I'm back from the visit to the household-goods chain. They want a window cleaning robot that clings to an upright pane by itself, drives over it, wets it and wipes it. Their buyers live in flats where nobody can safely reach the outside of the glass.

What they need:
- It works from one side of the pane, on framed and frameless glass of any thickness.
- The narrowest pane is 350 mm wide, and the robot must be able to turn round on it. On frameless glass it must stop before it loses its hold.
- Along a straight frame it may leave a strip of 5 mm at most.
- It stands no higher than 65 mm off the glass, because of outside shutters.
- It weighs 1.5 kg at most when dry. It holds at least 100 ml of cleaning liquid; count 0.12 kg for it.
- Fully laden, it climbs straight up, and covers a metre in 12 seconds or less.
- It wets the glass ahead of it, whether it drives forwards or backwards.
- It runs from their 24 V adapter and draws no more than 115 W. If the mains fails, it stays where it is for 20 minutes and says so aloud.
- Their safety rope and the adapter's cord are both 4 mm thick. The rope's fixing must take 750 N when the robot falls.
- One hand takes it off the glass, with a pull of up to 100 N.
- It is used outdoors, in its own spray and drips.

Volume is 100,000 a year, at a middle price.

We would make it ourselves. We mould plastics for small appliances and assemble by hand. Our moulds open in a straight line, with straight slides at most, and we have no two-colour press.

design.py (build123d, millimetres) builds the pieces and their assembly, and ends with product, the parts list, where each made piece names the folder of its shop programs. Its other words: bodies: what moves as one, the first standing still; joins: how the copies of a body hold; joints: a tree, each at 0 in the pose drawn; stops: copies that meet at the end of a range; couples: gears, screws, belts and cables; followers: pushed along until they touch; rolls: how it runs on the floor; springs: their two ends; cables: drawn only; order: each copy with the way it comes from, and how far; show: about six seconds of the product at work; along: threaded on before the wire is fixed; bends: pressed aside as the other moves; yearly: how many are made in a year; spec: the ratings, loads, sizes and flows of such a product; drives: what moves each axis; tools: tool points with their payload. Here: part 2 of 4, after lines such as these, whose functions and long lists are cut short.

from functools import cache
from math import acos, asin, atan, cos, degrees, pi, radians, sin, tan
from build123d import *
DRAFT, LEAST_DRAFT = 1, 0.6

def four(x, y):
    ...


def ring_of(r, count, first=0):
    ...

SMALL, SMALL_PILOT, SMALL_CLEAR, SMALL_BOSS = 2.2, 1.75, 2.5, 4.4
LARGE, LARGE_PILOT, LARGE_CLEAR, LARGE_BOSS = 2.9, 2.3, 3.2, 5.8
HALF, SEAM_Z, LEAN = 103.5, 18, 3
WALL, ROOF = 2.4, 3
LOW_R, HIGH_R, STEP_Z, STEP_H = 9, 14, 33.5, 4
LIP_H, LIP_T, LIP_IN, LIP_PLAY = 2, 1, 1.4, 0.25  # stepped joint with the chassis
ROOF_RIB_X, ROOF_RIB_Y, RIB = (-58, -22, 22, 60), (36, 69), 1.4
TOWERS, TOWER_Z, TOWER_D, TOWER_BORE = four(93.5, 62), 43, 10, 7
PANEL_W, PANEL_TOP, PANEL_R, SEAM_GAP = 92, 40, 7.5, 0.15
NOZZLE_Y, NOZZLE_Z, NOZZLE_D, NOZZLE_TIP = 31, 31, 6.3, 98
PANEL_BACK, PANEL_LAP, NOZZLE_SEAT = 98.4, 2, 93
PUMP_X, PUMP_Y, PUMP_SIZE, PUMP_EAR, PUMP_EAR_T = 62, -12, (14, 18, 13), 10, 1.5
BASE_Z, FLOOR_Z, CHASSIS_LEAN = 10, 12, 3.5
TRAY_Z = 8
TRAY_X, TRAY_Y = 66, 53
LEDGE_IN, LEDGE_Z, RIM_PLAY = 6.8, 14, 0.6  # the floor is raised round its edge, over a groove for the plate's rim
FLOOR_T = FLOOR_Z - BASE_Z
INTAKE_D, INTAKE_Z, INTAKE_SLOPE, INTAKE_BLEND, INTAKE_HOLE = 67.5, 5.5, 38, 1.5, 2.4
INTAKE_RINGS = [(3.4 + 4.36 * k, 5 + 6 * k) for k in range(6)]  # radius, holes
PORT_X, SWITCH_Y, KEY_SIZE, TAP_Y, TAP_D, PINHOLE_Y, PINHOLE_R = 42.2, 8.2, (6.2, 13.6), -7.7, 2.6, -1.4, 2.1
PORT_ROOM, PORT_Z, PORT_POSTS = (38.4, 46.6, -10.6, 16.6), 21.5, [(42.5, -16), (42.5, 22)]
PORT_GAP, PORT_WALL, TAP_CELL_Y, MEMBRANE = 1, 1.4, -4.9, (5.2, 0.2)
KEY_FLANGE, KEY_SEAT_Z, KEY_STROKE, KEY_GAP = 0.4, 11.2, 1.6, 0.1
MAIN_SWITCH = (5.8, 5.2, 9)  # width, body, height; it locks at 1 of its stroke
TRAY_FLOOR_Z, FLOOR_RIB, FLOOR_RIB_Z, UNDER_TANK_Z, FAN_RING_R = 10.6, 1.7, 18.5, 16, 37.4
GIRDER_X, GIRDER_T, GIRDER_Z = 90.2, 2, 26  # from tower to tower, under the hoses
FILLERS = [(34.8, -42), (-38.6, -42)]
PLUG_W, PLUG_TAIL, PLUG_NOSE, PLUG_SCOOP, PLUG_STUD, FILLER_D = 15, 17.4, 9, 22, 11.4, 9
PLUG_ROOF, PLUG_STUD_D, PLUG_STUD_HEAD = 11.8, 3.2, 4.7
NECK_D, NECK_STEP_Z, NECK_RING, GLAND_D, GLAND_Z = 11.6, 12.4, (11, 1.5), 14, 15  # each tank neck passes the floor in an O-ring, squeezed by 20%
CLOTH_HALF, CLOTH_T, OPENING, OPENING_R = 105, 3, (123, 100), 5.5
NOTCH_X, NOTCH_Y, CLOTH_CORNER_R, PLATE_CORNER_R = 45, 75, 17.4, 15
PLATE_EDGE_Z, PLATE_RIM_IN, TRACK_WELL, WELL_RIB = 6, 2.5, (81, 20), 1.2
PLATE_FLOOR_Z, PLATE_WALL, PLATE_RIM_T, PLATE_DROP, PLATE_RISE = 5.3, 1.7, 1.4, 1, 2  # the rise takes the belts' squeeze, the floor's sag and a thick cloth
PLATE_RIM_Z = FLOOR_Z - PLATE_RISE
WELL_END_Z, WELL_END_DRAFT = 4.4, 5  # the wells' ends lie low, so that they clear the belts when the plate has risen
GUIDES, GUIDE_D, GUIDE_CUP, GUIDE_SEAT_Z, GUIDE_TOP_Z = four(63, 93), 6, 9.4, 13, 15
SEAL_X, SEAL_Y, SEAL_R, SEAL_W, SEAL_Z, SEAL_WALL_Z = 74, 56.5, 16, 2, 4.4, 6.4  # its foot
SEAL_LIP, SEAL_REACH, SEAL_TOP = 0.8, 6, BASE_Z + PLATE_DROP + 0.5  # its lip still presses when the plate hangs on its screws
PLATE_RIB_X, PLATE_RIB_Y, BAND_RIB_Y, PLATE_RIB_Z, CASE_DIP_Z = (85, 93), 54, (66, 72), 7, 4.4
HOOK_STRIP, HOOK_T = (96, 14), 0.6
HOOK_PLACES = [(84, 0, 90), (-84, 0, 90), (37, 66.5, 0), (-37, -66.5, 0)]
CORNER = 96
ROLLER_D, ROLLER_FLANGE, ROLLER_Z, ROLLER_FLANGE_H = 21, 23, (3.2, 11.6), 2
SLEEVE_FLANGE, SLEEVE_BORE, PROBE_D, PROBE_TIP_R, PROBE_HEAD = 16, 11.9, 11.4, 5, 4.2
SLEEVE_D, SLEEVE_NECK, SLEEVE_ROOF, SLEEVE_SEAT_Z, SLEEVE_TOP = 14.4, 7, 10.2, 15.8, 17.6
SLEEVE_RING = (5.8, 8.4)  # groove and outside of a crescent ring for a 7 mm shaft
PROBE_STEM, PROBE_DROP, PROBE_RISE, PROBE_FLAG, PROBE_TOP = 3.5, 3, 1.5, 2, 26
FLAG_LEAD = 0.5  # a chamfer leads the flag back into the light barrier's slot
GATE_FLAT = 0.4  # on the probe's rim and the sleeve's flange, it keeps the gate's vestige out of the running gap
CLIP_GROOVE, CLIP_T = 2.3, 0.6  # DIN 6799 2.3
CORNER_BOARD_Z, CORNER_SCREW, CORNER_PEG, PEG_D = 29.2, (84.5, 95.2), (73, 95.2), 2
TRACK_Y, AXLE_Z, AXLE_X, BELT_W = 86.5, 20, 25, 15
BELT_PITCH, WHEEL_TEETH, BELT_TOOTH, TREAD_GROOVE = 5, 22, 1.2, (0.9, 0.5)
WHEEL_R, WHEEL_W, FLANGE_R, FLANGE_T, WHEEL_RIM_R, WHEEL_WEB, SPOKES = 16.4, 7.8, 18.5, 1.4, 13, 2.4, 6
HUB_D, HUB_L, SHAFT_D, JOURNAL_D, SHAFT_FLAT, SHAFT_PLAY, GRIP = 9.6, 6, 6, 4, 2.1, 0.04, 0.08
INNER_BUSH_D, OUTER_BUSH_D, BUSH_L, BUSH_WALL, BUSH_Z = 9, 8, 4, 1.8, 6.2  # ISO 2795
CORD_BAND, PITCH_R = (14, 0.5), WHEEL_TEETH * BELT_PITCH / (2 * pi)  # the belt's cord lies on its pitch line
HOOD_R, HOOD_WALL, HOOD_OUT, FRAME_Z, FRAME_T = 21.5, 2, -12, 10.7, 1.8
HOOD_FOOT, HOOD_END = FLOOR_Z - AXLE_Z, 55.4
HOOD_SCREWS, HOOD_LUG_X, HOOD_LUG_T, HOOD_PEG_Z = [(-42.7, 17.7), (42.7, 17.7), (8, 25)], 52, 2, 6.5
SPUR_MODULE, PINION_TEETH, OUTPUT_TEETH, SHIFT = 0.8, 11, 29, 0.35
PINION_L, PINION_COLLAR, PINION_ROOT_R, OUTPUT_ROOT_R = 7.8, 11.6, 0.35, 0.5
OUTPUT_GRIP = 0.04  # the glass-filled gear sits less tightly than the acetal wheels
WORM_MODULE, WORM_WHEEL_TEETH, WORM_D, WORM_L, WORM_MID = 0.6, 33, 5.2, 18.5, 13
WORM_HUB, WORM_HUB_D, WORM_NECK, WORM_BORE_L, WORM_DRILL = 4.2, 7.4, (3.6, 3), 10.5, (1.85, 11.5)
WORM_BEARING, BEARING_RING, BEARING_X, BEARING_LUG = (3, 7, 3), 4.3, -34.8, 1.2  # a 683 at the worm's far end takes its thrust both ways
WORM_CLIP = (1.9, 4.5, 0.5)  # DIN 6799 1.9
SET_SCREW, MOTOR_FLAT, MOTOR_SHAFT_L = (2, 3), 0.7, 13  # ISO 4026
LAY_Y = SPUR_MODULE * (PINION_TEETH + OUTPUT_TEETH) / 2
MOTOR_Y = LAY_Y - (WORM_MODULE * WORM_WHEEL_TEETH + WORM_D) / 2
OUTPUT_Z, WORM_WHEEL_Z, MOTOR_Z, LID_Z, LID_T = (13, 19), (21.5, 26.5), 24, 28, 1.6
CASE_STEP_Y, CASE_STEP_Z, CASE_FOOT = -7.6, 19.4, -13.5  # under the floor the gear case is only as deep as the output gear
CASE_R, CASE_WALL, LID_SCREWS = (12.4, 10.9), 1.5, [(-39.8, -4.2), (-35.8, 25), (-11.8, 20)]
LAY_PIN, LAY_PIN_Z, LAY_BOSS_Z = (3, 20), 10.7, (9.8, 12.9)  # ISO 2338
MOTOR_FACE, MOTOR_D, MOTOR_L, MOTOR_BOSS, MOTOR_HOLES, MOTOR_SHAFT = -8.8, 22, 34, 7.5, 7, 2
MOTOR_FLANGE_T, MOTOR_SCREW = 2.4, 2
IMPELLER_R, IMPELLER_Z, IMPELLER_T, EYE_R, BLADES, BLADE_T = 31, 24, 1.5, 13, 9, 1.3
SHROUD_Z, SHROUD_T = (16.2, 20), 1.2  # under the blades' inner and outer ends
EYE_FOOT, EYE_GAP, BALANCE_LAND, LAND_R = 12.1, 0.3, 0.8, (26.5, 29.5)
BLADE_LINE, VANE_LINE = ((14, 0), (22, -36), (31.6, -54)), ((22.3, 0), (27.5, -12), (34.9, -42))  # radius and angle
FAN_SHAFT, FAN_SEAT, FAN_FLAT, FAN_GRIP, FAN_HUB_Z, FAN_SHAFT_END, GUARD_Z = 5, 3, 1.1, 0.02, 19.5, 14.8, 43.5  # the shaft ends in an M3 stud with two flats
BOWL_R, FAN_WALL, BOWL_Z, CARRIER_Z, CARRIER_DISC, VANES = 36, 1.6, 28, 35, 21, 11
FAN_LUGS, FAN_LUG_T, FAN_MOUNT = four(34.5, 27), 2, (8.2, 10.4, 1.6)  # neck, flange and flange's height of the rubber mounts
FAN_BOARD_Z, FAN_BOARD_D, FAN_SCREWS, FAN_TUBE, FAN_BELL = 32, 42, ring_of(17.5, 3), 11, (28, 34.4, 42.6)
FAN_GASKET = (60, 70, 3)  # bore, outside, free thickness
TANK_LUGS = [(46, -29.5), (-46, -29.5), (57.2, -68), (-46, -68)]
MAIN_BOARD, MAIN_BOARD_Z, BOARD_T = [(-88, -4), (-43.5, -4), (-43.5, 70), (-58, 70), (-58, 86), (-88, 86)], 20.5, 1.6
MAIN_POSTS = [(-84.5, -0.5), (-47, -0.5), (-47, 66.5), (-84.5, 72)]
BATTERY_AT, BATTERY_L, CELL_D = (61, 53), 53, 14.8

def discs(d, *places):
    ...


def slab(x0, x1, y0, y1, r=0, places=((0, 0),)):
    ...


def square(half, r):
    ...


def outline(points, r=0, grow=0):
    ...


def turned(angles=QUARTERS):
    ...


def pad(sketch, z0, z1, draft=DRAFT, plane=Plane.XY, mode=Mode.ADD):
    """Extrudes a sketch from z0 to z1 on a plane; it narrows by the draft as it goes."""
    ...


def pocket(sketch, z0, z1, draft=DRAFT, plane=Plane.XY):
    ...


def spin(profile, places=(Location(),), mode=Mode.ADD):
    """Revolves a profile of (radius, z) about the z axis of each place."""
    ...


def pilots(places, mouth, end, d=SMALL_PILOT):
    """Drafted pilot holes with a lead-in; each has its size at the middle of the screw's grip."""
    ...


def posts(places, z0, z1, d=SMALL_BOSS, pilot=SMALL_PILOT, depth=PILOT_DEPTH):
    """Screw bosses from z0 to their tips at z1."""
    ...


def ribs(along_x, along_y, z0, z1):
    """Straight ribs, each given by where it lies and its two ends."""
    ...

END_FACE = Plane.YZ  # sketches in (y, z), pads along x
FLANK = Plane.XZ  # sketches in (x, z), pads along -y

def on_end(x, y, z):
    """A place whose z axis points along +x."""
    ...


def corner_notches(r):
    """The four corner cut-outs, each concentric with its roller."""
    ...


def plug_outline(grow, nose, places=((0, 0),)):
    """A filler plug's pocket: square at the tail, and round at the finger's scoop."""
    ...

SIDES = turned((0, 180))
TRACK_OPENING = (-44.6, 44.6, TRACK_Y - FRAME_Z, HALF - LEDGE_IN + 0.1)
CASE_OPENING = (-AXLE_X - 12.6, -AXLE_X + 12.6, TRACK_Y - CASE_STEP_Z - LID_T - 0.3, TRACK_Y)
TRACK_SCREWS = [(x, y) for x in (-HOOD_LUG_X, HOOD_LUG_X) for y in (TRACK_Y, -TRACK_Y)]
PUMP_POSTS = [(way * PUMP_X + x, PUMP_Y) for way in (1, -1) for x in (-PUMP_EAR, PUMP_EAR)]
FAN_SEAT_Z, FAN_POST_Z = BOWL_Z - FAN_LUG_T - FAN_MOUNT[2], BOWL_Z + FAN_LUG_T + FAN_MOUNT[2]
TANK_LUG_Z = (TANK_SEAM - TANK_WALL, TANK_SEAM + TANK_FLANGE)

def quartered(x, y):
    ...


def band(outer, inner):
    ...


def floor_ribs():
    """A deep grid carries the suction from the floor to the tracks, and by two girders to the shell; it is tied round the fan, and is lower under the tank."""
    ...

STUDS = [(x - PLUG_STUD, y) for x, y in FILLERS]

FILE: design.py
@cache
def make_chassis():
    corners = quartered(CORNER, CORNER)
    with BuildPart() as envelope:
        pad(square(HALF - 1, LOW_R - 1), SEAM_Z, BASE_Z, CHASSIS_LEAN)
    with BuildPart() as ledge:
        pad(square(HALF, LOW_R), BASE_Z, LEDGE_Z, 0)
        pocket(plate_outline(LEDGE_IN), LEDGE_Z, BASE_Z)
        pad(discs(SLEEVE_NECK + 3.6, *corners), FLOOR_Z, SLEEVE_SEAT_Z)
        add(envelope.part, mode=Mode.INTERSECT)
    with BuildPart() as lip:
        pad(square(HALF - LIP_IN, LOW_R - LIP_IN), SEAM_Z, SEAM_Z + LIP_H, LEAN)
        pocket(square(HALF - LIP_IN - LIP_T - 0.1, LOW_R - LIP_IN - LIP_T - 0.1), SEAM_Z + LIP_H, SEAM_Z, LEAN)
        pocket(slab(-HALF, HALF, -PANEL_W / 2 - PANEL_LAP - 0.3, PANEL_W / 2 + PANEL_LAP + 0.3), SEAM_Z + LIP_H, SEAM_Z)
    with BuildPart() as chassis:
        pad(square(HALF, LOW_R), SEAM_Z, BASE_Z, CHASSIS_LEAN)
        pad(slab(-TRAY_X, TRAY_X, -TRAY_Y, TRAY_Y, 10), BASE_Z, TRAY_Z)
        pad(discs(INTAKE_D), TRAY_Z, INTAKE_Z, INTAKE_SLOPE)
        fillet(chassis.edges(Select.LAST).filter_by(GeomType.CIRCLE), INTAKE_BLEND)
        pocket(square(HALF - WALL - 0.1, LOW_R - WALL - 0.1), SEAM_Z, FLOOR_Z, LEAST_DRAFT)
        pocket(slab(FLOOR_T - TRAY_X, TRAY_X - FLOOR_T, FLOOR_T - TRAY_Y, TRAY_Y - FLOOR_T, 8), FLOOR_Z, TRAY_FLOOR_Z)
        pocket(discs(FAN_GASKET[1] + 0.6), TRAY_FLOOR_Z, BASE_Z)
        pocket(discs(FAN_GASKET[0]), BASE_Z, INTAKE_Z + 1.8, 20)
        add(lip.part)
        add(ledge.part)
        add(floor_ribs())
        # corners: a raised floor over each roller, a seat for its sleeve, and posts for its board
        pocket(corner_notches(PLATE_CORNER_R - 1), BASE_Z, FLOOR_Z)
        spin([(0, FLOOR_Z), (SLEEVE_NECK / 2 + 0.6, FLOOR_Z), (SLEEVE_NECK / 2 - 0.02, FLOOR_Z + 0.8), (SLEEVE_NECK / 2 - 0.02, SLEEVE_SEAT_Z), (0, SLEEVE_SEAT_Z)], corners, Mode.SUBTRACT)
        posts(quartered(*CORNER_SCREW), FLOOR_Z + 1, CORNER_BOARD_Z)
        pad(discs(3.8, *quartered(*CORNER_PEG)), FLOOR_Z, CORNER_BOARD_Z, LEAST_DRAFT)
        pad(discs(PEG_D - 0.2, *quartered(*CORNER_PEG)), CORNER_BOARD_Z, CORNER_BOARD_Z + 1.6, 3)
        # towers for the shell's screws, and cups for the plate's guides and springs
        pad(discs(TOWER_D, *TOWERS), FLOOR_Z, TOWER_Z, LEAST_DRAFT)
        pocket(discs(TOWER_BORE, *TOWERS), BASE_Z, TOWER_Z - FLOOR_T, LEAST_DRAFT)
        pocket(discs(LARGE_CLEAR, *TOWERS), TOWER_Z - FLOOR_T, TOWER_Z, 0)
        pad(discs(GUIDE_CUP + 3.2, *GUIDES), FLOOR_Z, GUIDE_TOP_Z)
        pocket(discs(GUIDE_CUP, *GUIDES), BASE_Z, GUIDE_SEAT_Z)
        pocket(discs(GUIDE_D + 0.5, *GUIDES), GUIDE_SEAT_Z, GUIDE_TOP_Z, 0)
        pocket(band(plate_outline(PLATE_RIM_IN - RIM_PLAY), plate_outline(PLATE_RIM_IN + PLATE_RIM_T + RIM_PLAY)), BASE_Z, FLOOR_Z)
        # track modules: openings, screw bosses under the floor and pegs
        pocket(slab(*TRACK_OPENING, 1, SIDES), LEDGE_Z, BASE_Z, 0)
        pocket(slab(*CASE_OPENING, 1, SIDES), FLOOR_Z, BASE_Z, 0)
        pad(discs(SMALL_BOSS + 0.4, *TRACK_SCREWS), BASE_Z, TRAY_Z - 0.4)
        pilots(TRACK_SCREWS, FLOOR_Z, TRAY_Z - 0.4)
        pad(discs(PEG_D, *four(HOOD_LUG_X, TRACK_Y - HOOD_PEG_Z)), FLOOR_Z, FLOOR_Z + HOOD_LUG_T, 4)
        # filler plugs, and over them the glands for the tank's necks
        pad(plug_outline(1.6, PLUG_SCOOP, FILLERS), BASE_Z, PLUG_ROOF)
        pad(discs(GLAND_D + 2.8, *FILLERS), BASE_Z, GLAND_Z)
        pocket(plug_outline(0, PLUG_SCOOP, FILLERS), TRAY_Z, BASE_Z, 8)
        neck, gland = NECK_D / 2 + 0.2, GLAND_D / 2
        spin([(0, BASE_Z), (neck, BASE_Z), (neck, PLUG_ROOF), (gland, PLUG_ROOF), (gland, GLAND_Z - 0.8), (gland + 0.4, GLAND_Z), (0, GLAND_Z)], FILLERS, Mode.SUBTRACT)
        pocket(discs(PLUG_STUD_D - 0.4, *STUDS), BASE_Z, PLUG_ROOF, 0)
        # main switch and pressure tap, each with a walled room of its own behind it
        x0, x1, y0, y1 = PORT_ROOM
        pad(slab(x0 - PORT_WALL, x1 + PORT_WALL, y0 - PORT_WALL, y1 + PORT_WALL, 2), BASE_Z, PORT_Z - PORT_GAP, LEAST_DRAFT)
        pocket(slab(x0, x1, y0, TAP_CELL_Y, 1), PORT_Z - PORT_GAP, BASE_Z, LEAST_DRAFT)
        pocket(slab(x0, x1, TAP_CELL_Y + PORT_WALL, y1, 1), PORT_Z - PORT_GAP, KEY_SEAT_Z, LEAST_DRAFT)
        pocket(key_outline(0, [(PORT_X, SWITCH_Y)]), TRAY_Z, KEY_SEAT_Z, 0)
        pocket(discs(TAP_D, (PORT_X, TAP_Y)), TRAY_Z, BASE_Z, 0)
        pocket(discs(1, *[(PORT_X + x, PINHOLE_Y + y) for x, y in [(0, 0), *ring_of(PINHOLE_R, 4, 45)]]), TRAY_Z, KEY_SEAT_Z, 0)
        # ribs that hold the nozzle panels upright, and the battery's cradle
        pad(slab(PANEL_BACK - 5, PANEL_BACK, -0.7, 0.7, places=[side * Pos(0, y) for side in SIDES for y in (-44.5, -21, 21, 44.5)]), FLOOR_Z, SEAM_Z + 1.5, LEAST_DRAFT)
        bx, by = BATTERY_AT
        pad(slab(-17, 17, -0.8, 0.8, places=[(bx, by + way * (CELL_D + 1)) for way in (1, -1)]), BASE_Z, FLOOR_RIB_Z + 11, LEAST_DRAFT)
        for x0, x1 in ((bx - BATTERY_L / 2 - 1.8, bx - BATTERY_L / 2 - 0.2), (bx + BATTERY_L / 2 + 0.2, GIRDER_X)):
            pad(slab(x0, x1, by - 10, by - 2), BASE_Z, GIRDER_Z, LEAST_DRAFT)
        # posts for boards, fan, tank and pumps; the fan's have a cross that seats its rubber mounts
        posts(PORT_POSTS, BASE_Z, PORT_Z)
        posts(MAIN_POSTS, BASE_Z, MAIN_BOARD_Z, depth=8)
        for turn in turned((0, 90)):
            pad(slab(-4.9, 4.9, -0.8, 0.8, places=[Pos(at) * turn for at in FAN_LUGS]), BASE_Z, FAN_SEAT_Z, LEAST_DRAFT)
        posts(FAN_LUGS, BASE_Z, FAN_POST_Z, LARGE_BOSS, LARGE_PILOT, 19)
        posts(TANK_LUGS, BASE_Z, TANK_LUG_Z[0], depth=16)
        posts(PUMP_POSTS, BASE_Z, NOZZLE_Z - PUMP_EAR_T / 2, depth=16)
        with BuildSketch(Plane.XY.offset(INTAKE_Z)):
            for r, count in INTAKE_RINGS:
                with PolarLocations(r, count, 90):
                    Circle(INTAKE_HOLE / 2)
        extrude(amount=BASE_Z - INTAKE_Z, mode=Mode.SUBTRACT)
    return chassis.part


def key_outline(grow, places=((0, 0),)):
    return slab(-KEY_SIZE[0] / 2 - grow, KEY_SIZE[0] / 2 + grow, -KEY_SIZE[1] / 2 - grow, KEY_SIZE[1] / 2 + grow, 0.5, places)


@cache
def make_switch_key():
    face, top = TRAY_Z + 0.2, PORT_Z - MAIN_SWITCH[2] - KEY_GAP
    with BuildPart() as key:
        pad(key_outline(-0.1), KEY_SEAT_Z, face)
        pocket(discs(1.8), face, face + 0.5, 30)
        pad(key_outline(KEY_FLANGE), KEY_SEAT_Z, top)  # flange, and two rails that stop on the board
        pad(slab(-2.2, 2.2, -0.75, 0.75, places=[(0, -6), (0, 6)]), top, PORT_Z - KEY_STROKE)
        pocket(slab(-1.8, 1.8, -1.3, 1.3, 0.4, [(0, -3.2), (0, 3.2)]), top, face + 1.5)
    return key.part


# ---- Floating plate, seal and cloth
def plate_outline(inset):
    with BuildSketch() as sketch:
        Rectangle(2 * (HALF - inset), 2 * (HALF - inset))
        add(corner_notches(PLATE_CORNER_R + inset), mode=Mode.SUBTRACT)
        fillet([v for v in sketch.vertices() if max(abs(v.X), abs(v.Y)) > HALF - inset - 0.01], 0.6)
    return sketch.sketch


def opening(grow):
    return slab(-OPENING[0] / 2 - grow, OPENING[0] / 2 + grow, -OPENING[1] / 2 - grow, OPENING[1] / 2 + grow, OPENING_R + grow)


def seal_line(grow):
    return slab(-SEAL_X - grow, SEAL_X + grow, -SEAL_Y - grow, SEAL_Y + grow, SEAL_R + grow)


def seal_ring(width):
    return band(seal_line(width / 2), seal_line(-width / 2))


HOOK_LOCATIONS = [Pos(x, y) * Rot(0, 0, angle) for x, y, angle in HOOK_PLACES]


def hook_outline(grow, places=((0, 0),)):
    return slab(-HOOK_STRIP[0] / 2 - grow, HOOK_STRIP[0] / 2 + grow, -HOOK_STRIP[1] / 2 - grow, HOOK_STRIP[1] / 2 + grow, 2, places)


@cache
def make_floating_plate():
    web = PLATE_EDGE_Z + PLATE_WALL
    rim = HALF - PLATE_RIM_IN - PLATE_RIM_T
    well_x, well_y = TRACK_WELL[0] / 2, TRACK_WELL[1] / 2
    dip = (-AXLE_X - 10.5, -AXLE_X + 10.5)
    with BuildPart() as plate:
        pad(plate_outline(0), PLATE_EDGE_Z, CLOTH_T)
        pad(plate_outline(PLATE_RIM_IN), PLATE_EDGE_Z, PLATE_RIM_Z)  # the rim rises into the chassis, and stops there
        pocket(plate_outline(PLATE_RIM_IN + PLATE_RIM_T), PLATE_RIM_Z, PLATE_FLOOR_Z)
        pad(seal_ring(SEAL_W + 2 * RIB), PLATE_FLOOR_Z, SEAL_WALL_Z)  # the seal's groove
        pocket(seal_ring(SEAL_W - 0.2), SEAL_WALL_Z, SEAL_Z, 0)
        pocket(opening(0.4), PLATE_FLOOR_Z, CLOTH_T, 0)
        # a raised web round each track
        pad(slab(-NOTCH_X - 2, NOTCH_X + 2, NOTCH_Y - 1.3, rim + 0.6, 0.5, SIDES), PLATE_FLOOR_Z, web)
        pocket(slab(-NOTCH_X - 0.4, NOTCH_X + 0.4, NOTCH_Y + 0.3, HALF + 5, 2, SIDES), CLOTH_T, PLATE_EDGE_Z)
        pad(slab(-NOTCH_X - 1, NOTCH_X + 1, TRACK_Y - well_y, TRACK_Y + well_y, places=SIDES), PLATE_EDGE_Z, WELL_END_Z, WELL_END_DRAFT)
        flare = [(-well_x, WELL_END_Z), (well_x, WELL_END_Z), (well_x + 3, web), (-well_x - 3, web)]
        for y in (TRACK_Y, -TRACK_Y):
            pocket(outline(flare), y - well_y, y + well_y, 0, FLANK)
        pocket(slab(-0.6, 0.6, -3, 3, places=[place for y in (-4.5, 4.5) for place in four(well_x + 2.7, TRACK_Y + y)]), WELL_END_Z, web, 0)
        for way in (1, -1):  # a finger between the wheels, on each side of the belt
            pad(slab(-WELL_RIB / 2, WELL_RIB / 2, TRACK_Y + way * (BELT_W / 2 + 0.6), TRACK_Y + way * (well_y + 0.5), places=SIDES), PLATE_EDGE_Z, web, 0)
        for way in (1, -1):  # low ribs, which stay clear of the chassis
            along_x = [(way * y, way * x0, way * x1) for y in BAND_RIB_Y for x0, x1 in ((-PLATE_RIB_X[0], dip[0] - 1), (dip[1] + 1, PLATE_RIB_X[0]))]
            ribs(along_x, [(way * x, -PLATE_RIB_Y, PLATE_RIB_Y) for x in PLATE_RIB_X], PLATE_FLOOR_Z, PLATE_RIB_Z)
        pocket(slab(*dip, CASE_OPENING[2] - 0.3, TRACK_Y - well_y + 0.5, places=SIDES), web, PLATE_FLOOR_Z, 0)  # for the gear cases
        pocket(slab(dip[0] + 2, dip[1] - 2, CASE_OPENING[2] - 0.3, TRACK_Y - well_y + 0.5, places=SIDES), PLATE_FLOOR_Z, CASE_DIP_Z, 0)
        posts(GUIDES, PLATE_FLOOR_Z, GUIDE_TOP_Z + PLATE_DROP, GUIDE_D - 0.2, LARGE_PILOT, 10.5)
        pocket(discs(TOWER_BORE, *TOWERS), PLATE_FLOOR_Z, CLOTH_T, 0)  # the shell's screws pass here
        pocket(hook_outline(0.3, HOOK_LOCATIONS), CLOTH_T, CLOTH_T + HOOK_T)
    return plate.part


@cache
def make_plate_seal():
    """A lip of 50 Shore A that leans outward like a suction cup's, so that the room's air presses it on the chassis. Bent, it pushes with 1 N a mm."""
    foot, root, slant = SEAL_W / 2, SEAL_WALL_Z + 0.2, SEAL_LIP * cos(pi / 4)
    section = [(-foot, SEAL_Z), (foot, SEAL_Z), (foot, root), (SEAL_REACH + slant, SEAL_TOP - slant), (SEAL_REACH, SEAL_TOP), (foot - 2 * slant - 0.1, root), (-foot, root)]
    with BuildPart() as seal:  # drawn unbent
        sweep(Plane.XZ * outline([(SEAL_X + x, z) for x, z in section]), seal_line(0).wire())
    return seal.part


@cache
def make_cloth():  # its pile and bound edge are drawn smooth
    with BuildPart() as cloth:
        with BuildSketch() as sketch:
            Rectangle(2 * CLOTH_HALF, 2 * CLOTH_HALF)
            add(corner_notches(CLOTH_CORNER_R), mode=Mode.SUBTRACT)
            add(slab(-NOTCH_X, NOTCH_X, NOTCH_Y, CLOTH_HALF + 5, 2.5, SIDES), mode=Mode.SUBTRACT)
            fillet([v for v in sketch.vertices() if max(abs(v.X), abs(v.Y)) > CLOTH_HALF - 0.01], 3)
            add(opening(0), mode=Mode.SUBTRACT)
        extrude(amount=CLOTH_T)
    return cloth.part


@cache
def make_hook_strip():
    with BuildPart() as strip:
        extrude(hook_outline(0), HOOK_T)
    return strip.part


@cache
def make_filler_plug():
    face, r, stud, head = TRAY_Z + 0.2, FILLER_D / 2 + 0.2, PLUG_STUD_D / 2, PLUG_STUD_HEAD / 2
    with BuildPart() as plug:
        pad(plug_outline(-0.4, PLUG_NOSE + 0.4), face, BASE_Z, 0)
        pad(slab(PLUG_NOSE - 2.8, PLUG_NOSE + 2, -3.8, 3.8, 0.6), face + 0.6, face - 1.2, 5)  # pull tab
        # a short stopper, which peels out before the tether is taut; its ring catches behind a step in the tank's neck
        spin([(r - 1.8, BASE_Z), (r, BASE_Z), (r, NECK_STEP_Z), (r + 0.2, NECK_STEP_Z + 0.3), (r - 0.6, NECK_STEP_Z + 1.2), (r - 1.6, NECK_STEP_Z + 1.2)])
        spin([(0, BASE_Z), (stud, BASE_Z), (stud, PLUG_ROOF), (head, PLUG_ROOF), (head, PLUG_ROOF + 0.8), (1, PLUG_ROOF + 2.6), (0, PLUG_ROOF + 2.6)], [(-PLUG_STUD, 0)])  # tether stud
        pocket(discs(FILLER_D), face, face + 0.3, 20)
        pocket(discs(4.5, (-PLUG_STUD, 0)), face, face + 0.7, 45)
    return plug.part


# ---- Corner units
SLEEVE_FOOT = ROLLER_Z[0] + 1.4
CLIP_Z = SLEEVE_TOP + PROBE_DROP


@cache
def make_corner_roller():
    foot, top = ROLLER_Z
    bore, recess, rim, flange = SLEEVE_D / 2 + 0.15, SLEEVE_FLANGE / 2 + 0.2, ROLLER_D / 2, ROLLER_FLANGE / 2
    with BuildPart() as roller:
        spin([(recess + 0.05, foot), (flange - 0.3, foot), (flange, foot + 0.3), (flange, foot + ROLLER_FLANGE_H - 0.3), (rim, foot + ROLLER_FLANGE_H), (rim - 0.1, top - 0.3), (rim - 0.4, top),
              (bore - 0.08, top), (bore, SLEEVE_FOOT + 0.1), (recess, SLEEVE_FOOT + 0.1)])
    return roller.part


@cache
def make_corner_sleeve():
    foot, neck, bore, stop = ROLLER_Z[0], SLEEVE_NECK / 2, PROBE_STEM / 2 + 0.12, PROBE_HEAD + PROBE_RISE
    groove, collar = SLEEVE_RING[0] / 2, SLEEVE_SEAT_Z + CLIP_T + 0.1
    with BuildPart() as sleeve:  # the neck is a whole tube, pressed into the chassis; a crescent ring holds it there, also where the fit comes out slack
        spin([(SLEEVE_BORE / 2, foot), (SLEEVE_FLANGE / 2, foot), (SLEEVE_FLANGE / 2, SLEEVE_FOOT), (SLEEVE_D / 2, SLEEVE_FOOT), (SLEEVE_D / 2 - 0.08, FLOOR_Z), (neck, FLOOR_Z),
              (neck, SLEEVE_SEAT_Z - 0.1), (groove, SLEEVE_SEAT_Z - 0.1), (groove, collar), (neck, collar), (neck, SLEEVE_TOP - 0.4), (neck - 0.4, SLEEVE_TOP), (bore, SLEEVE_TOP),
              (bore, stop + 0.3), (bore + 0.3, stop), (bore + 1.1, stop), (bore + 1.2, SLEEVE_ROOF), (SLEEVE_BORE / 2 - 0.1, SLEEVE_ROOF)])
        pocket(slab(-SLEEVE_FLANGE, SLEEVE_FLANGE, -0.5, 0.5), foot, foot + 0.5)
        pocket(slab(-SLEEVE_FLANGE, GATE_FLAT - SLEEVE_FLANGE / 2, -SLEEVE_FLANGE, SLEEVE_FLANGE), foot, SLEEVE_FOOT, 0)
    return sleeve.part


@cache
def make_edge_probe():
    r, stem, collar = PROBE_D / 2, PROBE_STEM / 2, CLIP_Z + CLIP_T + 0.05
    with BuildPart() as probe:
        with BuildSketch(Plane.XZ):
            with BuildLine():
                ball = CenterArc((0, PROBE_TIP_R), PROBE_TIP_R, -90, 36)
                # the cone rises higher than the probe drops, also under the gate's flat, so the pane's edge pushes it back in
                Polyline(ball @ 1, (r, PROBE_HEAD - 0.4), (r, PROBE_HEAD), (stem, PROBE_HEAD), (stem, CLIP_Z), (CLIP_GROOVE / 2, CLIP_Z), (CLIP_GROOVE / 2, collar), (stem, collar),
                         (stem, collar + 0.8), (PROBE_FLAG / 2, collar + 1.3), (PROBE_FLAG / 2, PROBE_TOP - FLAG_LEAD), (PROBE_FLAG / 2 - FLAG_LEAD, PROBE_TOP), (0, PROBE_TOP), (0, 0))
            make_face()
        revolve(axis=Axis.Z)
        pocket(slab(r - GATE_FLAT, PROBE_D, -r, r), 0, PROBE_HEAD, 0)
    return probe.part


# ---- Track modules
def slot_outline(r):
    """The hood's outline: round over both wheels, and square where it stands on the chassis."""
    with BuildSketch() as sketch:
        SlotCenterToCenter(2 * AXLE_X, 2 * r)
        add(slab(-AXLE_X - r, AXLE_X + r, -r - 1, 0))
    return sketch.sketch


AXLES = [(-AXLE_X, 0), (AXLE_X, 0)]
LAY_AT = (-AXLE_X, LAY_Y)
BELOW_FLOOR = (-60, 60, -40, HOOD_FOOT)
HOOD_LEDGE = TRACK_Y - HALF + LEDGE_IN + 0.4  # from here outward the hood stands on the chassis' ledge
UPRIGHT = Plane((0, HOOD_FOOT, 0), (1, 0, 0), (0, 1, 0))  # the chassis floor, seen from a module

def bush_seats(d, root, way):
    """Each bush lies captive between its seat's floor and the wheel's hub."""
    mouth, floor, r = way * BUSH_Z, way * (BUSH_Z + BUSH_L), d / 2 - 0.02  # the seat's crush ribs are drawn as a plain tight bore
    pad(discs(d + 2 * BUSH_WALL, *AXLES), root, mouth)
    spin([(0, mouth), (r + 0.3, mouth), (r, mouth + way * 0.4), (r, floor), (0, floor)], AXLES, Mode.SUBTRACT)


def pin_seat(z0, z1):
    """The gear pin lies captive between two blind seats."""
    r, way = LAY_PIN[0] / 2 + 0.03, 1 if z1 > z0 else -1
    spin([(0, z0), (r + 0.3, z0), (r, z0 + way * 0.3), (r, z1), (0, z1)], [LAY_AT], Mode.SUBTRACT)


@cache
def make_track_hood():
    with BuildPart() as hood:
        pad(slot_outline(HOOD_R + HOOD_WALL + 0.2), FRAME_Z, HOOD_OUT, LEAST_DRAFT)
        pad(discs(SMALL_BOSS + 0.4, *HOOD_SCREWS), FRAME_Z, FRAME_Z - 9, LEAST_DRAFT)
        pocket(slot_outline(HOOD_R + 0.2), FRAME_Z, HOOD_OUT + HOOD_WALL, LEAST_DRAFT)
        for way in (1, -1):
            pad(slab(way * (AXLE_X + HOOD_R + 0.8), way * HOOD_END, HOOD_FOOT - 1, HOOD_FOOT + HOOD_LUG_T + 0.1), FRAME_Z, -3.5, LEAST_DRAFT)
        pocket(slab(*BELOW_FLOOR), HOOD_OUT, FRAME_Z, 0)
        pocket(slab(*BELOW_FLOOR[:3], LEDGE_Z - AXLE_Z), HOOD_OUT, HOOD_LEDGE, 0)
        pocket(discs(SMALL_CLEAR, (-HOOD_LUG_X, 0), (HOOD_LUG_X, 0)), 0, HOOD_LUG_T + 0.2, 0, UPRIGHT)
        pocket(discs(PEG_D + 0.15, (-HOOD_LUG_X, -HOOD_PEG_Z), (HOOD_LUG_X, -HOOD_PEG_Z)), 0, HOOD_LUG_T + 0.2, 0, UPRIGHT)
        pilots(HOOD_SCREWS, FRAME_Z, FRAME_Z - 7.5)
        bush_seats(OUTER_BUSH_D, HOOD_OUT + HOOD_WALL, -1)
    return hood.part


BEARING_BACK, LUG_HALF = BEARING_X - WORM_BEARING[2], WORM_BEARING[1] / 2 + BEARING_LUG
CASE_BACK, LOW_CASE = BEARING_BACK - 3.7, (-60, 0, -40, CASE_STEP_Y)


def case_outline(grow, back, end, foot=HOOD_FOOT + 0.1):
    """The gear case: round both gears, square round the worm's bearing and toward the motor, and flattened over the floating plate."""
    low, high = CASE_R[0] + grow, CASE_R[1] + grow
    with BuildSketch() as sketch:
        add(discs(2 * low, AXLES[0]))
        add(discs(2 * high, LAY_AT))
        add(slab(-AXLE_X - high + 0.3, -AXLE_X + high - 0.3, 0, LAY_Y))
        add(slab(-AXLE_X, end, foot, MOTOR_Y + MOTOR_D / 2 + 0.2 + grow))
        add(slab(back, -AXLE_X, MOTOR_Y - LUG_HALF - 0.2 - grow, MOTOR_Y + LUG_HALF + 0.2 + grow))
        add(slab(-60, 0, -40, CASE_FOOT), mode=Mode.SUBTRACT)
    return sketch.sketch


@cache
def make_track_frame():
    top = FRAME_Z + FRAME_T
    with BuildPart() as frame:
        with BuildSketch(Plane.XY.offset(FRAME_Z)):
            add(slot_outline(HOOD_R + HOOD_WALL + 0.2))
            add(slab(*BELOW_FLOOR), mode=Mode.SUBTRACT)
            add(discs(SMALL_BOSS + 1, *HOOD_SCREWS))
        extrude(amount=FRAME_T)
        pad(case_outline(CASE_WALL + 0.2, CASE_BACK, MOTOR_FACE), FRAME_Z, LID_Z, LEAST_DRAFT)
        pad(discs(SMALL_BOSS + 0.6, *LID_SCREWS), FRAME_Z, LID_Z, LEAST_DRAFT)
        pocket(case_outline(0.2, BEARING_BACK - 0.15, MOTOR_FACE + 2, CASE_STEP_Y + CASE_WALL), LID_Z, top, LEAST_DRAFT)
        pocket(slab(MOTOR_FACE - MOTOR_FLANGE_T - 0.3, MOTOR_FACE + 2, HOOD_FOOT - 1, 0), LID_Z, top, LEAST_DRAFT)  # for the lid's flange
        pocket(slab(*LOW_CASE), LID_Z, CASE_STEP_Z, 0)
        pocket(slab(BEARING_BACK - 2, BEARING_X, MOTOR_Y - 2.7, MOTOR_Y + 2.7), LID_Z, MOTOR_Z - 2.7)  # the wall backs the bearing's outer ring, and clears the worm's clip
        pilots(LID_SCREWS, LID_Z, top + 1)
        pocket(discs(SMALL_CLEAR, *HOOD_SCREWS), top, FRAME_Z, 0)
        with BuildSketch(Plane.XY.offset(FRAME_Z)):  # a lip centres the hood
            add(slot_outline(HOOD_R + 0.05))
            add(slot_outline(HOOD_R - 1.1), mode=Mode.SUBTRACT)
            add(slab(-60, 60, -40, HOOD_FOOT + 1), mode=Mode.SUBTRACT)
        extrude(amount=-1.2)
        bush_seats(INNER_BUSH_D, FRAME_Z, 1)
        pocket(discs(SHAFT_D + 0.6, AXLES[0]), top, BUSH_Z, 0)
        pad(discs(6.4, LAY_AT), FRAME_Z, LAY_BOSS_Z[0])
        pad(discs(6.4, LAY_AT), top, LAY_BOSS_Z[1])
        pin_seat(LAY_BOSS_Z[1], LAY_PIN_Z)
    return frame.part


MOTOR_SCREWS = [(MOTOR_Y + way * MOTOR_HOLES, MOTOR_Z) for way in (1, -1)]
LID_STEP = [(CASE_STEP_Y - 0.1, CASE_STEP_Z + LID_T), (CASE_STEP_Y + 0.1, LID_Z + LID_T)]  # foot and top of its outer face, in (y, z)
BEARING_SEAT = [(0, BEARING_BACK), (WORM_BEARING[1] / 2 + 0.3, BEARING_BACK), (WORM_BEARING[1] / 2 - 0.02, BEARING_BACK + 0.4), (WORM_BEARING[1] / 2 - 0.02, BEARING_X), (2.9, BEARING_X),
                (2.9, BEARING_X + BEARING_LUG + 0.5), (0, BEARING_X + BEARING_LUG + 0.5)]


@cache
def make_gear_lid():  # carries the motor on its flange, and the worm's bearing in its lug
    top, (step_foot, step_top) = LID_Z + LID_T, LID_STEP
    with BuildSketch() as low:
        add(discs(2 * (CASE_R[0] + CASE_WALL), AXLES[0]))
        add(slab(-60, 0, CASE_FOOT, step_foot[0]), mode=Mode.INTERSECT)
    with BuildPart() as lid:
        with BuildSketch(Plane.XY.offset(LID_Z)):
            add(case_outline(CASE_WALL, CASE_BACK + 0.2, MOTOR_FACE))
            add(discs(SMALL_BOSS + 0.8, *LID_SCREWS))
            add(discs(SMALL_CLEAR, *LID_SCREWS), mode=Mode.SUBTRACT)
        extrude(amount=LID_T)
        # a step down closes the shallow part of the case, and keeps the output gear on its seat
        pad(slab(-AXLE_X - 9.8, -AXLE_X + 9.8, CASE_STEP_Y - 1, CASE_STEP_Y + LID_T), LID_Z, CASE_STEP_Z, LEAST_DRAFT)
        pocket(outline([(-40, CASE_STEP_Z), (step_foot[0], CASE_STEP_Z), step_foot, step_top, (-40, top)]), -60, 0, 0, END_FACE)
        pad(low.sketch, CASE_STEP_Z, CASE_STEP_Z + LID_T, 0)
        flange = slab(MOTOR_FACE - MOTOR_FLANGE_T, MOTOR_FACE + 1, MOTOR_Y - MOTOR_D / 2 + 0.2, MOTOR_Y + MOTOR_D / 2 + 0.2)
        pad(flange, LID_Z, FRAME_Z + FRAME_T + 0.2, LEAST_DRAFT)
        pad(flange, top, MOTOR_Z + 9, LEAST_DRAFT)
        split(bisect_by=END_FACE.offset(MOTOR_FACE), keep=Keep.BOTTOM)
        pocket(discs(MOTOR_BOSS + 0.1, (MOTOR_Y, MOTOR_Z)), MOTOR_FACE, MOTOR_FACE - MOTOR_FLANGE_T, 0, END_FACE)
        pocket(discs(MOTOR_SCREW + 0.2, *MOTOR_SCREWS), MOTOR_FACE, MOTOR_FACE - MOTOR_FLANGE_T, 0, END_FACE)
        pad(slab(BEARING_BACK, BEARING_X + BEARING_LUG, MOTOR_Y - LUG_HALF, MOTOR_Y + LUG_HALF), LID_Z, MOTOR_Z - LUG_HALF, LEAST_DRAFT)
        spin(BEARING_SEAT, [on_end(0, MOTOR_Y, MOTOR_Z)], Mode.SUBTRACT)
        pad(discs(6.4, LAY_AT), top, LAY_PIN_Z + LAY_PIN[1] + 1.6)
        pin_seat(LID_Z, LAY_PIN_Z + LAY_PIN[1] + 0.2)
    return lid.part


def flatted(d, flat, sides=((0, 0),)):
    with BuildSketch() as sketch:
        Circle(d / 2)
        add(slab(-d, d, flat, d, places=sides), mode=Mode.SUBTRACT)
    return sketch.sketch


def lead_in(d, z0, z1, depth=0.8):
    deep = z0 + depth if z1 > z0 else z0 - depth
    spin([(0, z0), (d / 2 + 0.3, z0), (d / 2 + 0.3 - depth, deep), (0, deep)], mode=Mode.SUBTRACT)


def shaft_seat(z0, z1, grip=GRIP):
    """A snug bore with a lead-in at z0; the shaft's two flats carry the torque."""
    d = SHAFT_D - SHAFT_PLAY - grip
    pocket(flatted(d, SHAFT_FLAT - grip / 2, SIDES), z0, z1, 0)
    lead_in(d, z0, z1, 0.5)


def belt_tooth(root, tip, height):
    """A tooth that points to -y from the wheel's rim at the origin."""
    return outline([(-root / 2, 0.3), (-root / 2, 0), (-tip / 2, -height), (tip / 2, -height), (root / 2, 0), (root / 2, 0.3)])


@cache
def make_wheel_half():
    with BuildPart() as wheel:
        with BuildSketch():
            Circle(WHEEL_R)
            with Locations(*[Rot(0, 0, 360 * k / WHEEL_TEETH) * Pos(0, WHEEL_R) for k in range(WHEEL_TEETH)]):
                add(belt_tooth(3, 1.9, BELT_TOOTH + 0.2), mode=Mode.SUBTRACT)
        extrude(amount=WHEEL_W)
        spin([(0, WHEEL_W), (FLANGE_R - 1, WHEEL_W), (FLANGE_R - 0.03, WHEEL_W + 0.3), (FLANGE_R, WHEEL_W + FLANGE_T), (0, WHEEL_W + FLANGE_T)])
        pocket(discs(2 * WHEEL_RIM_R), WHEEL_W + FLANGE_T, WHEEL_WEB)
        pad(discs(HUB_D), WHEEL_WEB, HUB_L)
        pad(slab(HUB_D / 2 - 1, WHEEL_RIM_R + 0.5, -0.7, 0.7, places=turned(range(30, 360, 360 // SPOKES))), WHEEL_WEB, HUB_L - 0.6)
        shaft_seat(0, HUB_L)
    return wheel.part


def belt_places(r, shift=0):
    """A place on the belt at each pitch, r from the wheels' centres, with its y outward."""
    straight, bend = round(2 * AXLE_X / BELT_PITCH), WHEEL_TEETH // 2
    half = [Pos(AXLE_X - (k + shift) * BELT_PITCH, r) for k in range(straight)]
    half += [Pos(-AXLE_X, 0) * Rot(0, 0, 180 * (k + shift) / bend) * Pos(0, r) for k in range(bend)]
    return [side * place for side in SIDES for place in half]


@cache
def make_belt_cord():  # the turns of cord are drawn as one band
    width, thickness = CORD_BAND
    with BuildPart() as cord:
        with BuildSketch(Plane.XY.offset(BELT_W / 2)):  # flush with the belt's inner edge, where the mould carries it
            SlotCenterToCenter(2 * AXLE_X, 2 * PITCH_R + thickness)
            SlotCenterToCenter(2 * AXLE_X, 2 * PITCH_R - thickness, mode=Mode.SUBTRACT)
        extrude(amount=-width)
    return cord.part


@cache
def make_track_belt():
    width, depth = TREAD_GROOVE
    with BuildPart() as belt:
        with BuildSketch():
            SlotCenterToCenter(2 * AXLE_X, 2 * AXLE_Z)
            SlotCenterToCenter(2 * AXLE_X, 2 * WHEEL_R, mode=Mode.SUBTRACT)
            with Locations(*belt_places(WHEEL_R)):
                add(belt_tooth(2.5, 1.5, BELT_TOOTH))
            with Locations(*belt_places(AXLE_Z, 0.5)):
                add(belt_tooth(width, 0.3, depth), mode=Mode.SUBTRACT)
        extrude(amount=BELT_W / 2, both=True)
        add(make_belt_cord(), mode=Mode.SUBTRACT)
    return belt.part


SHAFT_FOOT = -BUSH_Z - BUSH_L + 0.3
DRIVE_SHAFT = (OUTPUT_Z[1], [(-HUB_L, HUB_L), OUTPUT_Z])  # inner end, flats
IDLER_SHAFT = (BUSH_Z + BUSH_L - 0.3, [(-HUB_L, HUB_L)])


def shaft_profile(end):
    r, journal = (SHAFT_D - SHAFT_PLAY) / 2, (JOURNAL_D - SHAFT_PLAY) / 2
    return [(journal - 0.3, SHAFT_FOOT), (journal, SHAFT_FOOT + 0.3), (journal, -HUB_L), (r - 0.3, -HUB_L), (r, 0.3 - HUB_L), (r, end - 0.3), (r - 0.3, end)]


def shaft(end, flats):
    with BuildPart() as part:
        spin([(0, SHAFT_FOOT), *shaft_profile(end), (0, end)])
        for z0, z1 in flats:
            pocket(slab(-SHAFT_D, SHAFT_D, SHAFT_FLAT, SHAFT_D, places=SIDES), z0, z1, 0)
    return part.part


@cache
def make_drive_shaft():
    return shaft(*DRIVE_SHAFT)


@cache
def make_idler_shaft():
    return shaft(*IDLER_SHAFT)


def gear_outline(module, teeth, first, shift=0, root_r=0):
    """Involute teeth of 20 degrees with a backlash of 0.08; first is the angle of a tooth, and root_r rounds the roots of moulded teeth."""
    pitch, angle = module * teeth / 2, radians(20)
    base, tip, root = pitch * cos(angle), pitch + module * (1 + shift), pitch - module * (1.25 - shift)
    involute = lambda a: tan(a) - a
    half = lambda r: (module * (pi / 2 + 2 * shift * tan(angle)) - 0.08) / (2 * pitch) + involute(angle) - involute(acos(min(base / r, 1)))
    low = max(base, root)
    at = lambda r, way: (r * cos(half(r)), way * r * sin(half(r)))
    with BuildSketch() as tooth:
        with BuildLine():
            for way in (-1, 1):
                ThreePointArc(at(low, way), at((low + tip) / 2, way), at(tip, way))
            Line(at(tip, -1), at(tip, 1))
            Polyline(at(low, -1), at(root - 0.2, -1), at(root - 0.2, 1), at(low, 1))
        make_face()
    with BuildSketch() as sketch:
        with Locations(Rot(0, 0, first)):
            Circle(root)
        with Locations(*turned([first + 360 * k / teeth for k in range(teeth)])):
            add(tooth.sketch)
        if root_r:
            fillet([v for v in sketch.vertices() if Vector(v).length < root + 0.01], root_r)
    return sketch.sketch


@cache
def make_output_gear():
    z0, z1 = OUTPUT_Z
    with BuildPart() as gear:
        pad(gear_outline(SPUR_MODULE, OUTPUT_TEETH, 90, -SHIFT, OUTPUT_ROOT_R), z0, z1, 0)
        spin([(5, z1), (7.9, z1), (7.8, z0 + 2.2), (5.1, z0 + 2.2)], mode=Mode.SUBTRACT)
        shaft_seat(z0, z1, OUTPUT_GRIP)
    return gear.part


WORM_LEAD, WORM_HELIX = pi * WORM_MODULE, degrees(atan(WORM_MODULE / WORM_D))  # one start, right hand


def worm_wheel(rim):
    """The worm wheel's hub and pinion, in one with its rim."""
    z0, z1 = WORM_WHEEL_Z
    foot, top, bore = LAY_BOSS_Z[1] + 0.1, LID_Z - 0.2, LAY_PIN[0] / 2 + 0.06
    with BuildPart() as gear:
        add(rim)
        pad(gear_outline(SPUR_MODULE, PINION_TEETH, -90 + 180 / PINION_TEETH, SHIFT, PINION_ROOT_R), foot, foot + PINION_L, 0)
        pad(discs(PINION_COLLAR), z0, foot + PINION_L)
        spin([(3.2, z1), (7.4, z1), (7.3, z0 + 2), (3.3, z0 + 2)], mode=Mode.SUBTRACT)
        pad(discs(6.4), z1, top)
        spin([(0, foot), (bore + 0.3, foot), (bore, foot + 0.3), (bore, z0), (bore + 0.07, top), (0, top)], mode=Mode.SUBTRACT)
    return gear.part


@cache
def make_worm_wheel():  # its teeth slant by the worm's lead angle, so that the flanks lie together
    z0, z1 = WORM_WHEEL_Z
    twist = degrees((z1 - z0) * tan(radians(WORM_HELIX)) / (WORM_MODULE * WORM_WHEEL_TEETH / 2))
    teeth = Pos(0, 0, z0) * gear_outline(WORM_MODULE, WORM_WHEEL_TEETH, 90 - twist / 2).face()
    return worm_wheel(Solid.extrude_linear_with_rotation(teeth, (0, 0, z0), (0, 0, z1 - z0), twist))


WORM_TIP, WORM_ROOT, WORM_GAP = WORM_D / 2 + WORM_MODULE, WORM_D / 2 - 1.25 * WORM_MODULE, 0.4  # radii, and the groove's floor
WORM_Z = MOTOR_FACE + AXLE_X - WORM_MID  # from the motor's face
WORM_JOURNAL = (MOTOR_FACE - WORM_Z - BEARING_X, MOTOR_FACE - WORM_Z - BEARING_BACK)
WORM_SHOULDER, WORM_END = 4, WORM_JOURNAL[1] + 1.5
ACROSS = Plane((0, 0, WORM_HUB / 2), (1, 0, 0), (0, 1, 0))  # the set screw's axis


@cache
def make_worm():
    (neck_d, neck_l), (drill_d, drill_l), bore, hub = WORM_NECK, WORM_DRILL, MOTOR_SHAFT / 2, WORM_HUB_D / 2
    (j0, j1), journal, clip, over = WORM_JOURNAL, WORM_BEARING[0] / 2, WORM_CLIP[0] / 2, WORM_TIP + 0.1
    mouth = WORM_GAP / 2 + (over - WORM_ROOT) * tan(radians(20))
    section = Plane.XZ * outline([(WORM_ROOT, -WORM_GAP / 2), (over, -mouth), (over, mouth), (WORM_ROOT, WORM_GAP / 2)])
    groove = sweep(section, Helix(WORM_LEAD, WORM_LEAD, WORM_D / 2), is_frenet=True)
    with BuildPart() as worm:
        spin([(bore + 0.2, 0), (hub, 0), (hub, WORM_HUB), (neck_d / 2, WORM_HUB), (neck_d / 2, WORM_HUB + neck_l), (WORM_TIP, WORM_HUB + neck_l), (WORM_TIP, WORM_L), (neck_d / 2, WORM_L),
              (neck_d / 2, WORM_L + neck_l), (WORM_SHOULDER / 2, WORM_L + neck_l), (WORM_SHOULDER / 2, j0), (journal, j0), (journal, j1), (clip, j1), (clip, j1 + CLIP_T), (journal, j1 + CLIP_T),
              (journal, WORM_END - 0.3), (journal - 0.3, WORM_END), (0, WORM_END),
              (0, drill_l + drill_d / 2 / tan(radians(59))), (drill_d / 2, drill_l), (drill_d / 2, WORM_BORE_L), (bore, WORM_BORE_L), (bore, 0.2)])
        pocket(discs(SET_SCREW[0] - 0.01), 0, hub, 0, ACROSS)
        for k in range(-4, 3):
            add(Pos(0, 0, WORM_MID + (k + 0.5) * WORM_LEAD) * groove, mode=Mode.SUBTRACT)
    return worm.part


def bush(bore, outside, length=BUSH_L):
    with BuildPart() as part:
        spin([(bore / 2, 0), (outside / 2, 0), (outside / 2, length), (bore / 2, length)])
    return part.part


@cache
def make_track_motor():
    """z = 0 is the face; the can lies toward -z, with the Hall board and its socket behind it."""
    r = MOTOR_D / 2
    with BuildPart() as motor:
        spin([(1.05, 1.5), (MOTOR_BOSS / 2, 1.5), (MOTOR_BOSS / 2, 0), (r - 0.6, 0), (r, -0.6), (r, -MOTOR_L), (r - 3, -MOTOR_L), (r - 3, -MOTOR_L - 1), (r, -MOTOR_L - 1),
              (r, -MOTOR_L - 2.2), (1.05, -MOTOR_L - 2.2)])
        pad(slab(7.2, 10, -4.5, 4.5), -MOTOR_L - 2.2, -MOTOR_L - 6.5, 0)
        pocket(discs(MOTOR_SCREW, (MOTOR_HOLES, 0), (-MOTOR_HOLES, 0)), 0, -4, 0)
    return motor.part


@cache
def make_track_rotor():  # shaft and encoder magnet
    tip, tail, r = MOTOR_SHAFT_L, -MOTOR_L - 3, MOTOR_SHAFT / 2 - 0.01
    with BuildPart() as rotor:
        spin([(0, tip), (r - 0.2, tip), (r, tip - 0.3), (r, tail), (6.5, tail), (6.5, tail - 3), (0, tail - 3)])
        pocket(slab(-r, r, MOTOR_FLAT, r + 1), WORM_Z, tip, 0)
    return rotor.part


# ---- Fan
def fan_lugs():
    neck, flange, _ = FAN_MOUNT
    with BuildSketch() as sketch:
        with Locations(*[Pos(at) * Rot(0, 0, -Vector(at).get_signed_angle(Vector(1, 0), Vector(0, 0, 1))) for at in FAN_LUGS]):
            Circle(flange / 2 + 0.8)
            Rectangle(12, flange + 1.6, align=(Align.MAX, Align.CENTER))
        add(discs(2 * BOWL_R - 2), mode=Mode.SUBTRACT)
        add(discs(neck, *FAN_LUGS), mode=Mode.SUBTRACT)
    return sketch.sketch


def spirals(line, width, count, share=1):
    """Blades or vanes round the fan's axis, each along a share of the arc through three points."""
    with BuildSketch() as one:
        SlotArc(Edge.make_three_point_arc(*[ring_of(r, 1, angle)[0] for r, angle in line]).trim(0, share), width)
    with BuildSketch() as sketch:
        with Locations(*turned([360 * k / count for k in range(count)])):
            add(one.sketch)
    return sketch.sketch


@cache
def make_fan_bowl():  # the shroud's eye runs in a groove between two lips, which keeps the air from leaking back; a cone on the rim centres the carrier
    floor, inner, lip, groove = FLOOR_Z + FAN_WALL, BOWL_R - FAN_WALL, SHROUD_Z[0] - 0.8, EYE_FOOT - 0.5
    near, far = EYE_R - EYE_GAP, EYE_R + SHROUD_T + EYE_GAP
    with BuildPart() as bowl:
        spin([(near - 0.7, groove - 1.2), (far + 1.3, groove - 1.2), (far + 2.7, FLOOR_Z), (BOWL_R - 0.3, FLOOR_Z), (BOWL_R, BOWL_Z), (inner + 0.8, BOWL_Z), (inner + 0.35, BOWL_Z + 1.2),
              (inner - 0.5, BOWL_Z + 1.2), (inner - 0.7, floor), (far + 1.4, floor), (far + 1.3, floor + 1), (far + 0.05, floor + 1), (far, groove), (near, groove), (near - 0.05, lip),
              (near - 1.2, lip), (near - 1.3, groove - 0.4)])
        pad(fan_lugs(), BOWL_Z, BOWL_Z - FAN_LUG_T, 0)
    return bowl.part


@cache
def make_fan_carrier():  # its vanes meet the swirl at a flat angle and slow it, and the air leaves upward between them
    inner, deck = BOWL_R - FAN_WALL, BOWL_Z + FAN_WALL
    with BuildPart() as carrier:
        spin([(inner + 0.85, BOWL_Z), (BOWL_R + 0.5, BOWL_Z), (BOWL_R + 0.2, CARRIER_Z), (inner + 0.1, CARRIER_Z), (inner, BOWL_Z + 1.4), (inner + 0.32, BOWL_Z + 1.4)])
        spin([(FAN_TUBE / 2 + 0.05, BOWL_Z), (CARRIER_DISC + FAN_WALL, BOWL_Z), (CARRIER_DISC + FAN_WALL - 0.1, CARRIER_Z), (CARRIER_DISC + 0.4, CARRIER_Z), (CARRIER_DISC + 0.3, deck),
              (FAN_TUBE / 2 + 1.6, deck), (FAN_TUBE / 2 + 1.5, deck + 1.4), (FAN_TUBE / 2 + 0.05, deck + 1.4)])
        pad(spirals(VANE_LINE, 1.5, VANES), BOWL_Z + 1.4, CARRIER_Z - 0.5, LEAST_DRAFT)
        pad(spirals(VANE_LINE, 1.3, VANES, 0.1), CARRIER_Z - 0.5, GUARD_Z, LEAST_DRAFT)  # fingers keep the looms off the rotor
        with BuildSketch(Plane.XY.offset(BOWL_Z)):
            add(fan_lugs())
            Circle(BOWL_R, mode=Mode.SUBTRACT)
        extrude(amount=FAN_LUG_T)
        pad(discs(SMALL_BOSS, *FAN_SCREWS), BOWL_Z, BOWL_Z - 1.4)
        posts(FAN_SCREWS, deck, FAN_BOARD_Z, depth=FAN_BOARD_Z - BOWL_Z + 1.4)
    return carrier.part


def shroud_z(r):
    return SHROUD_Z[0] + (SHROUD_Z[1] - SHROUD_Z[0]) * (r - EYE_R) / (IMPELLER_R - EYE_R)


# The shroud's upper face ends in a cone, which centres it on the blades without play.
SHROUD_FACE = [(EYE_R, SHROUD_Z[0]), (IMPELLER_R - 1.2, shroud_z(IMPELLER_R - 1.2)), (IMPELLER_R - 0.6, SHROUD_Z[1] + 0.4), (IMPELLER_R, SHROUD_Z[1] + 0.4)]
FAN_SHOULDER = IMPELLER_Z + IMPELLER_T + BALANCE_LAND


@cache
def make_impeller():  # nine blades curve backward and leave at 50 degrees; at 38000 rpm they raise 8.6 kPa before losses, and the vanes win these back
    top = IMPELLER_Z + IMPELLER_T
    with BuildPart() as impeller:
        pad(spirals(BLADE_LINE, BLADE_T, BLADES), IMPELLER_Z, SHROUD_Z[0] - 0.5, LEAST_DRAFT)
        spin([(EYE_R, FLOOR_Z), (BOWL_R, FLOOR_Z), (BOWL_R, IMPELLER_Z), (IMPELLER_R, IMPELLER_Z), (IMPELLER_R - 0.05, SHROUD_FACE[-1][1]), *SHROUD_FACE[-2::-1]], mode=Mode.SUBTRACT)
        spin([(0, FAN_HUB_Z), (3.1, FAN_HUB_Z), (3.6, IMPELLER_Z - 2), (5.5, IMPELLER_Z), (IMPELLER_R, IMPELLER_Z), (IMPELLER_R, top), (LAND_R[1] + 0.2, top), (LAND_R[1], FAN_SHOULDER),
              (LAND_R[0], FAN_SHOULDER), (LAND_R[0] - 0.2, top), (4.6, top), (4.4, FAN_SHOULDER), (0, FAN_SHOULDER)])
        pocket(flatted(FAN_SEAT - FAN_GRIP, FAN_FLAT - FAN_GRIP / 2, SIDES), FAN_SHOULDER, FAN_HUB_Z, 0)  # pressed on two flats, and the nut clamps it against the shaft's shoulder
        lead_in(FAN_SEAT - FAN_GRIP, FAN_SHOULDER, FAN_HUB_Z)
    return impeller.part


@cache
def make_impeller_shroud():  # with the second land for balancing
    under = lambda r, land=0: (r, shroud_z(r) - SHROUD_T - land)
    with BuildPart() as shroud:
        spin([(EYE_R, EYE_FOOT), (EYE_R + SHROUD_T - 0.05, EYE_FOOT), under(EYE_R + SHROUD_T), under(LAND_R[0] - 0.2), under(LAND_R[0], BALANCE_LAND), under(LAND_R[1], BALANCE_LAND),
              under(LAND_R[1] + 0.2), under(IMPELLER_R), *SHROUD_FACE[:0:-1], (EYE_R + 0.05, shroud_z(EYE_R + 0.05))])
    return shroud.part


@cache
def make_fan_mount():  # holds bowl and carrier together, and keeps the fan's hum from the chassis
    neck, flange, height = FAN_MOUNT
    bore, end = LARGE_BOSS / 2 + 0.1, FAN_LUG_T + height
    half = [(bore, end), (flange / 2 - 0.5, end), (flange / 2, end - 0.5), (flange / 2, FAN_LUG_T), (neck / 2, FAN_LUG_T)]
    with BuildPart() as mount:
        spin([*half, *[(r, -z) for r, z in half[::-1]]])
    return mount.part


@cache
def make_fan_gasket():  # foam, drawn at its free thickness
    bore, outside, thickness = FAN_GASKET
    with BuildPart() as gasket:
        with BuildSketch():
            Circle(outside / 2)
            Circle(bore / 2, mode=Mode.SUBTRACT)
        extrude(amount=thickness)
    return gasket.part


@cache
def make_fan_motor():  # bearing tube, round driver board with its socket, and winding
    bell_d, bell_z, bell_top = FAN_BELL
    bore, top = FAN_SHAFT / 2 + 0.05, FAN_BOARD_Z + BOARD_T
    with BuildPart() as motor:
        spin([(bore, BOWL_Z - 1), (FAN_TUBE / 2 - 0.4, BOWL_Z - 1), (FAN_TUBE / 2, BOWL_Z - 0.6), (FAN_TUBE / 2, FAN_BOARD_Z), (FAN_BOARD_D / 2, FAN_BOARD_Z), (FAN_BOARD_D / 2, top),
              (FAN_TUBE / 2, top), (FAN_TUBE / 2, bell_z + 0.5), (bell_d / 2 - 3, bell_z + 0.5), (bell_d / 2 - 3, bell_top - 2.5), (4, bell_top - 2.5), (4, bell_top - 1.2), (bore, bell_top - 1.2)])
        pad(slab(15.5, 20, -5, 5, places=turned([180])), top, top + 5, 0)
        pocket(discs(SMALL_CLEAR, *FAN_SCREWS), FAN_BOARD_Z, top, 0)
    return motor.part


@cache
def make_fan_rotor():  # bell with its magnet ring, and shaft
    bell_d, bell_z, top = FAN_BELL
    r, shaft_r, seat, shoulder = bell_d / 2, FAN_SHAFT / 2, FAN_SEAT / 2, FAN_SHOULDER
    with BuildPart() as rotor:
        spin([(0, FAN_SHAFT_END), (seat - 0.3, FAN_SHAFT_END), (seat, FAN_SHAFT_END + 0.3), (seat, shoulder), (shaft_r, shoulder), (shaft_r, top - 1.1), (r - 2.6, top - 1.1), (r - 2.6, bell_z),
              (r, bell_z), (r, top - 0.8), (r - 0.8, top), (0, top)])
        pocket(slab(-seat, seat, FAN_FLAT, FAN_SEAT, places=SIDES), FAN_SHAFT_END, shoulder, 0)
    return rotor.part
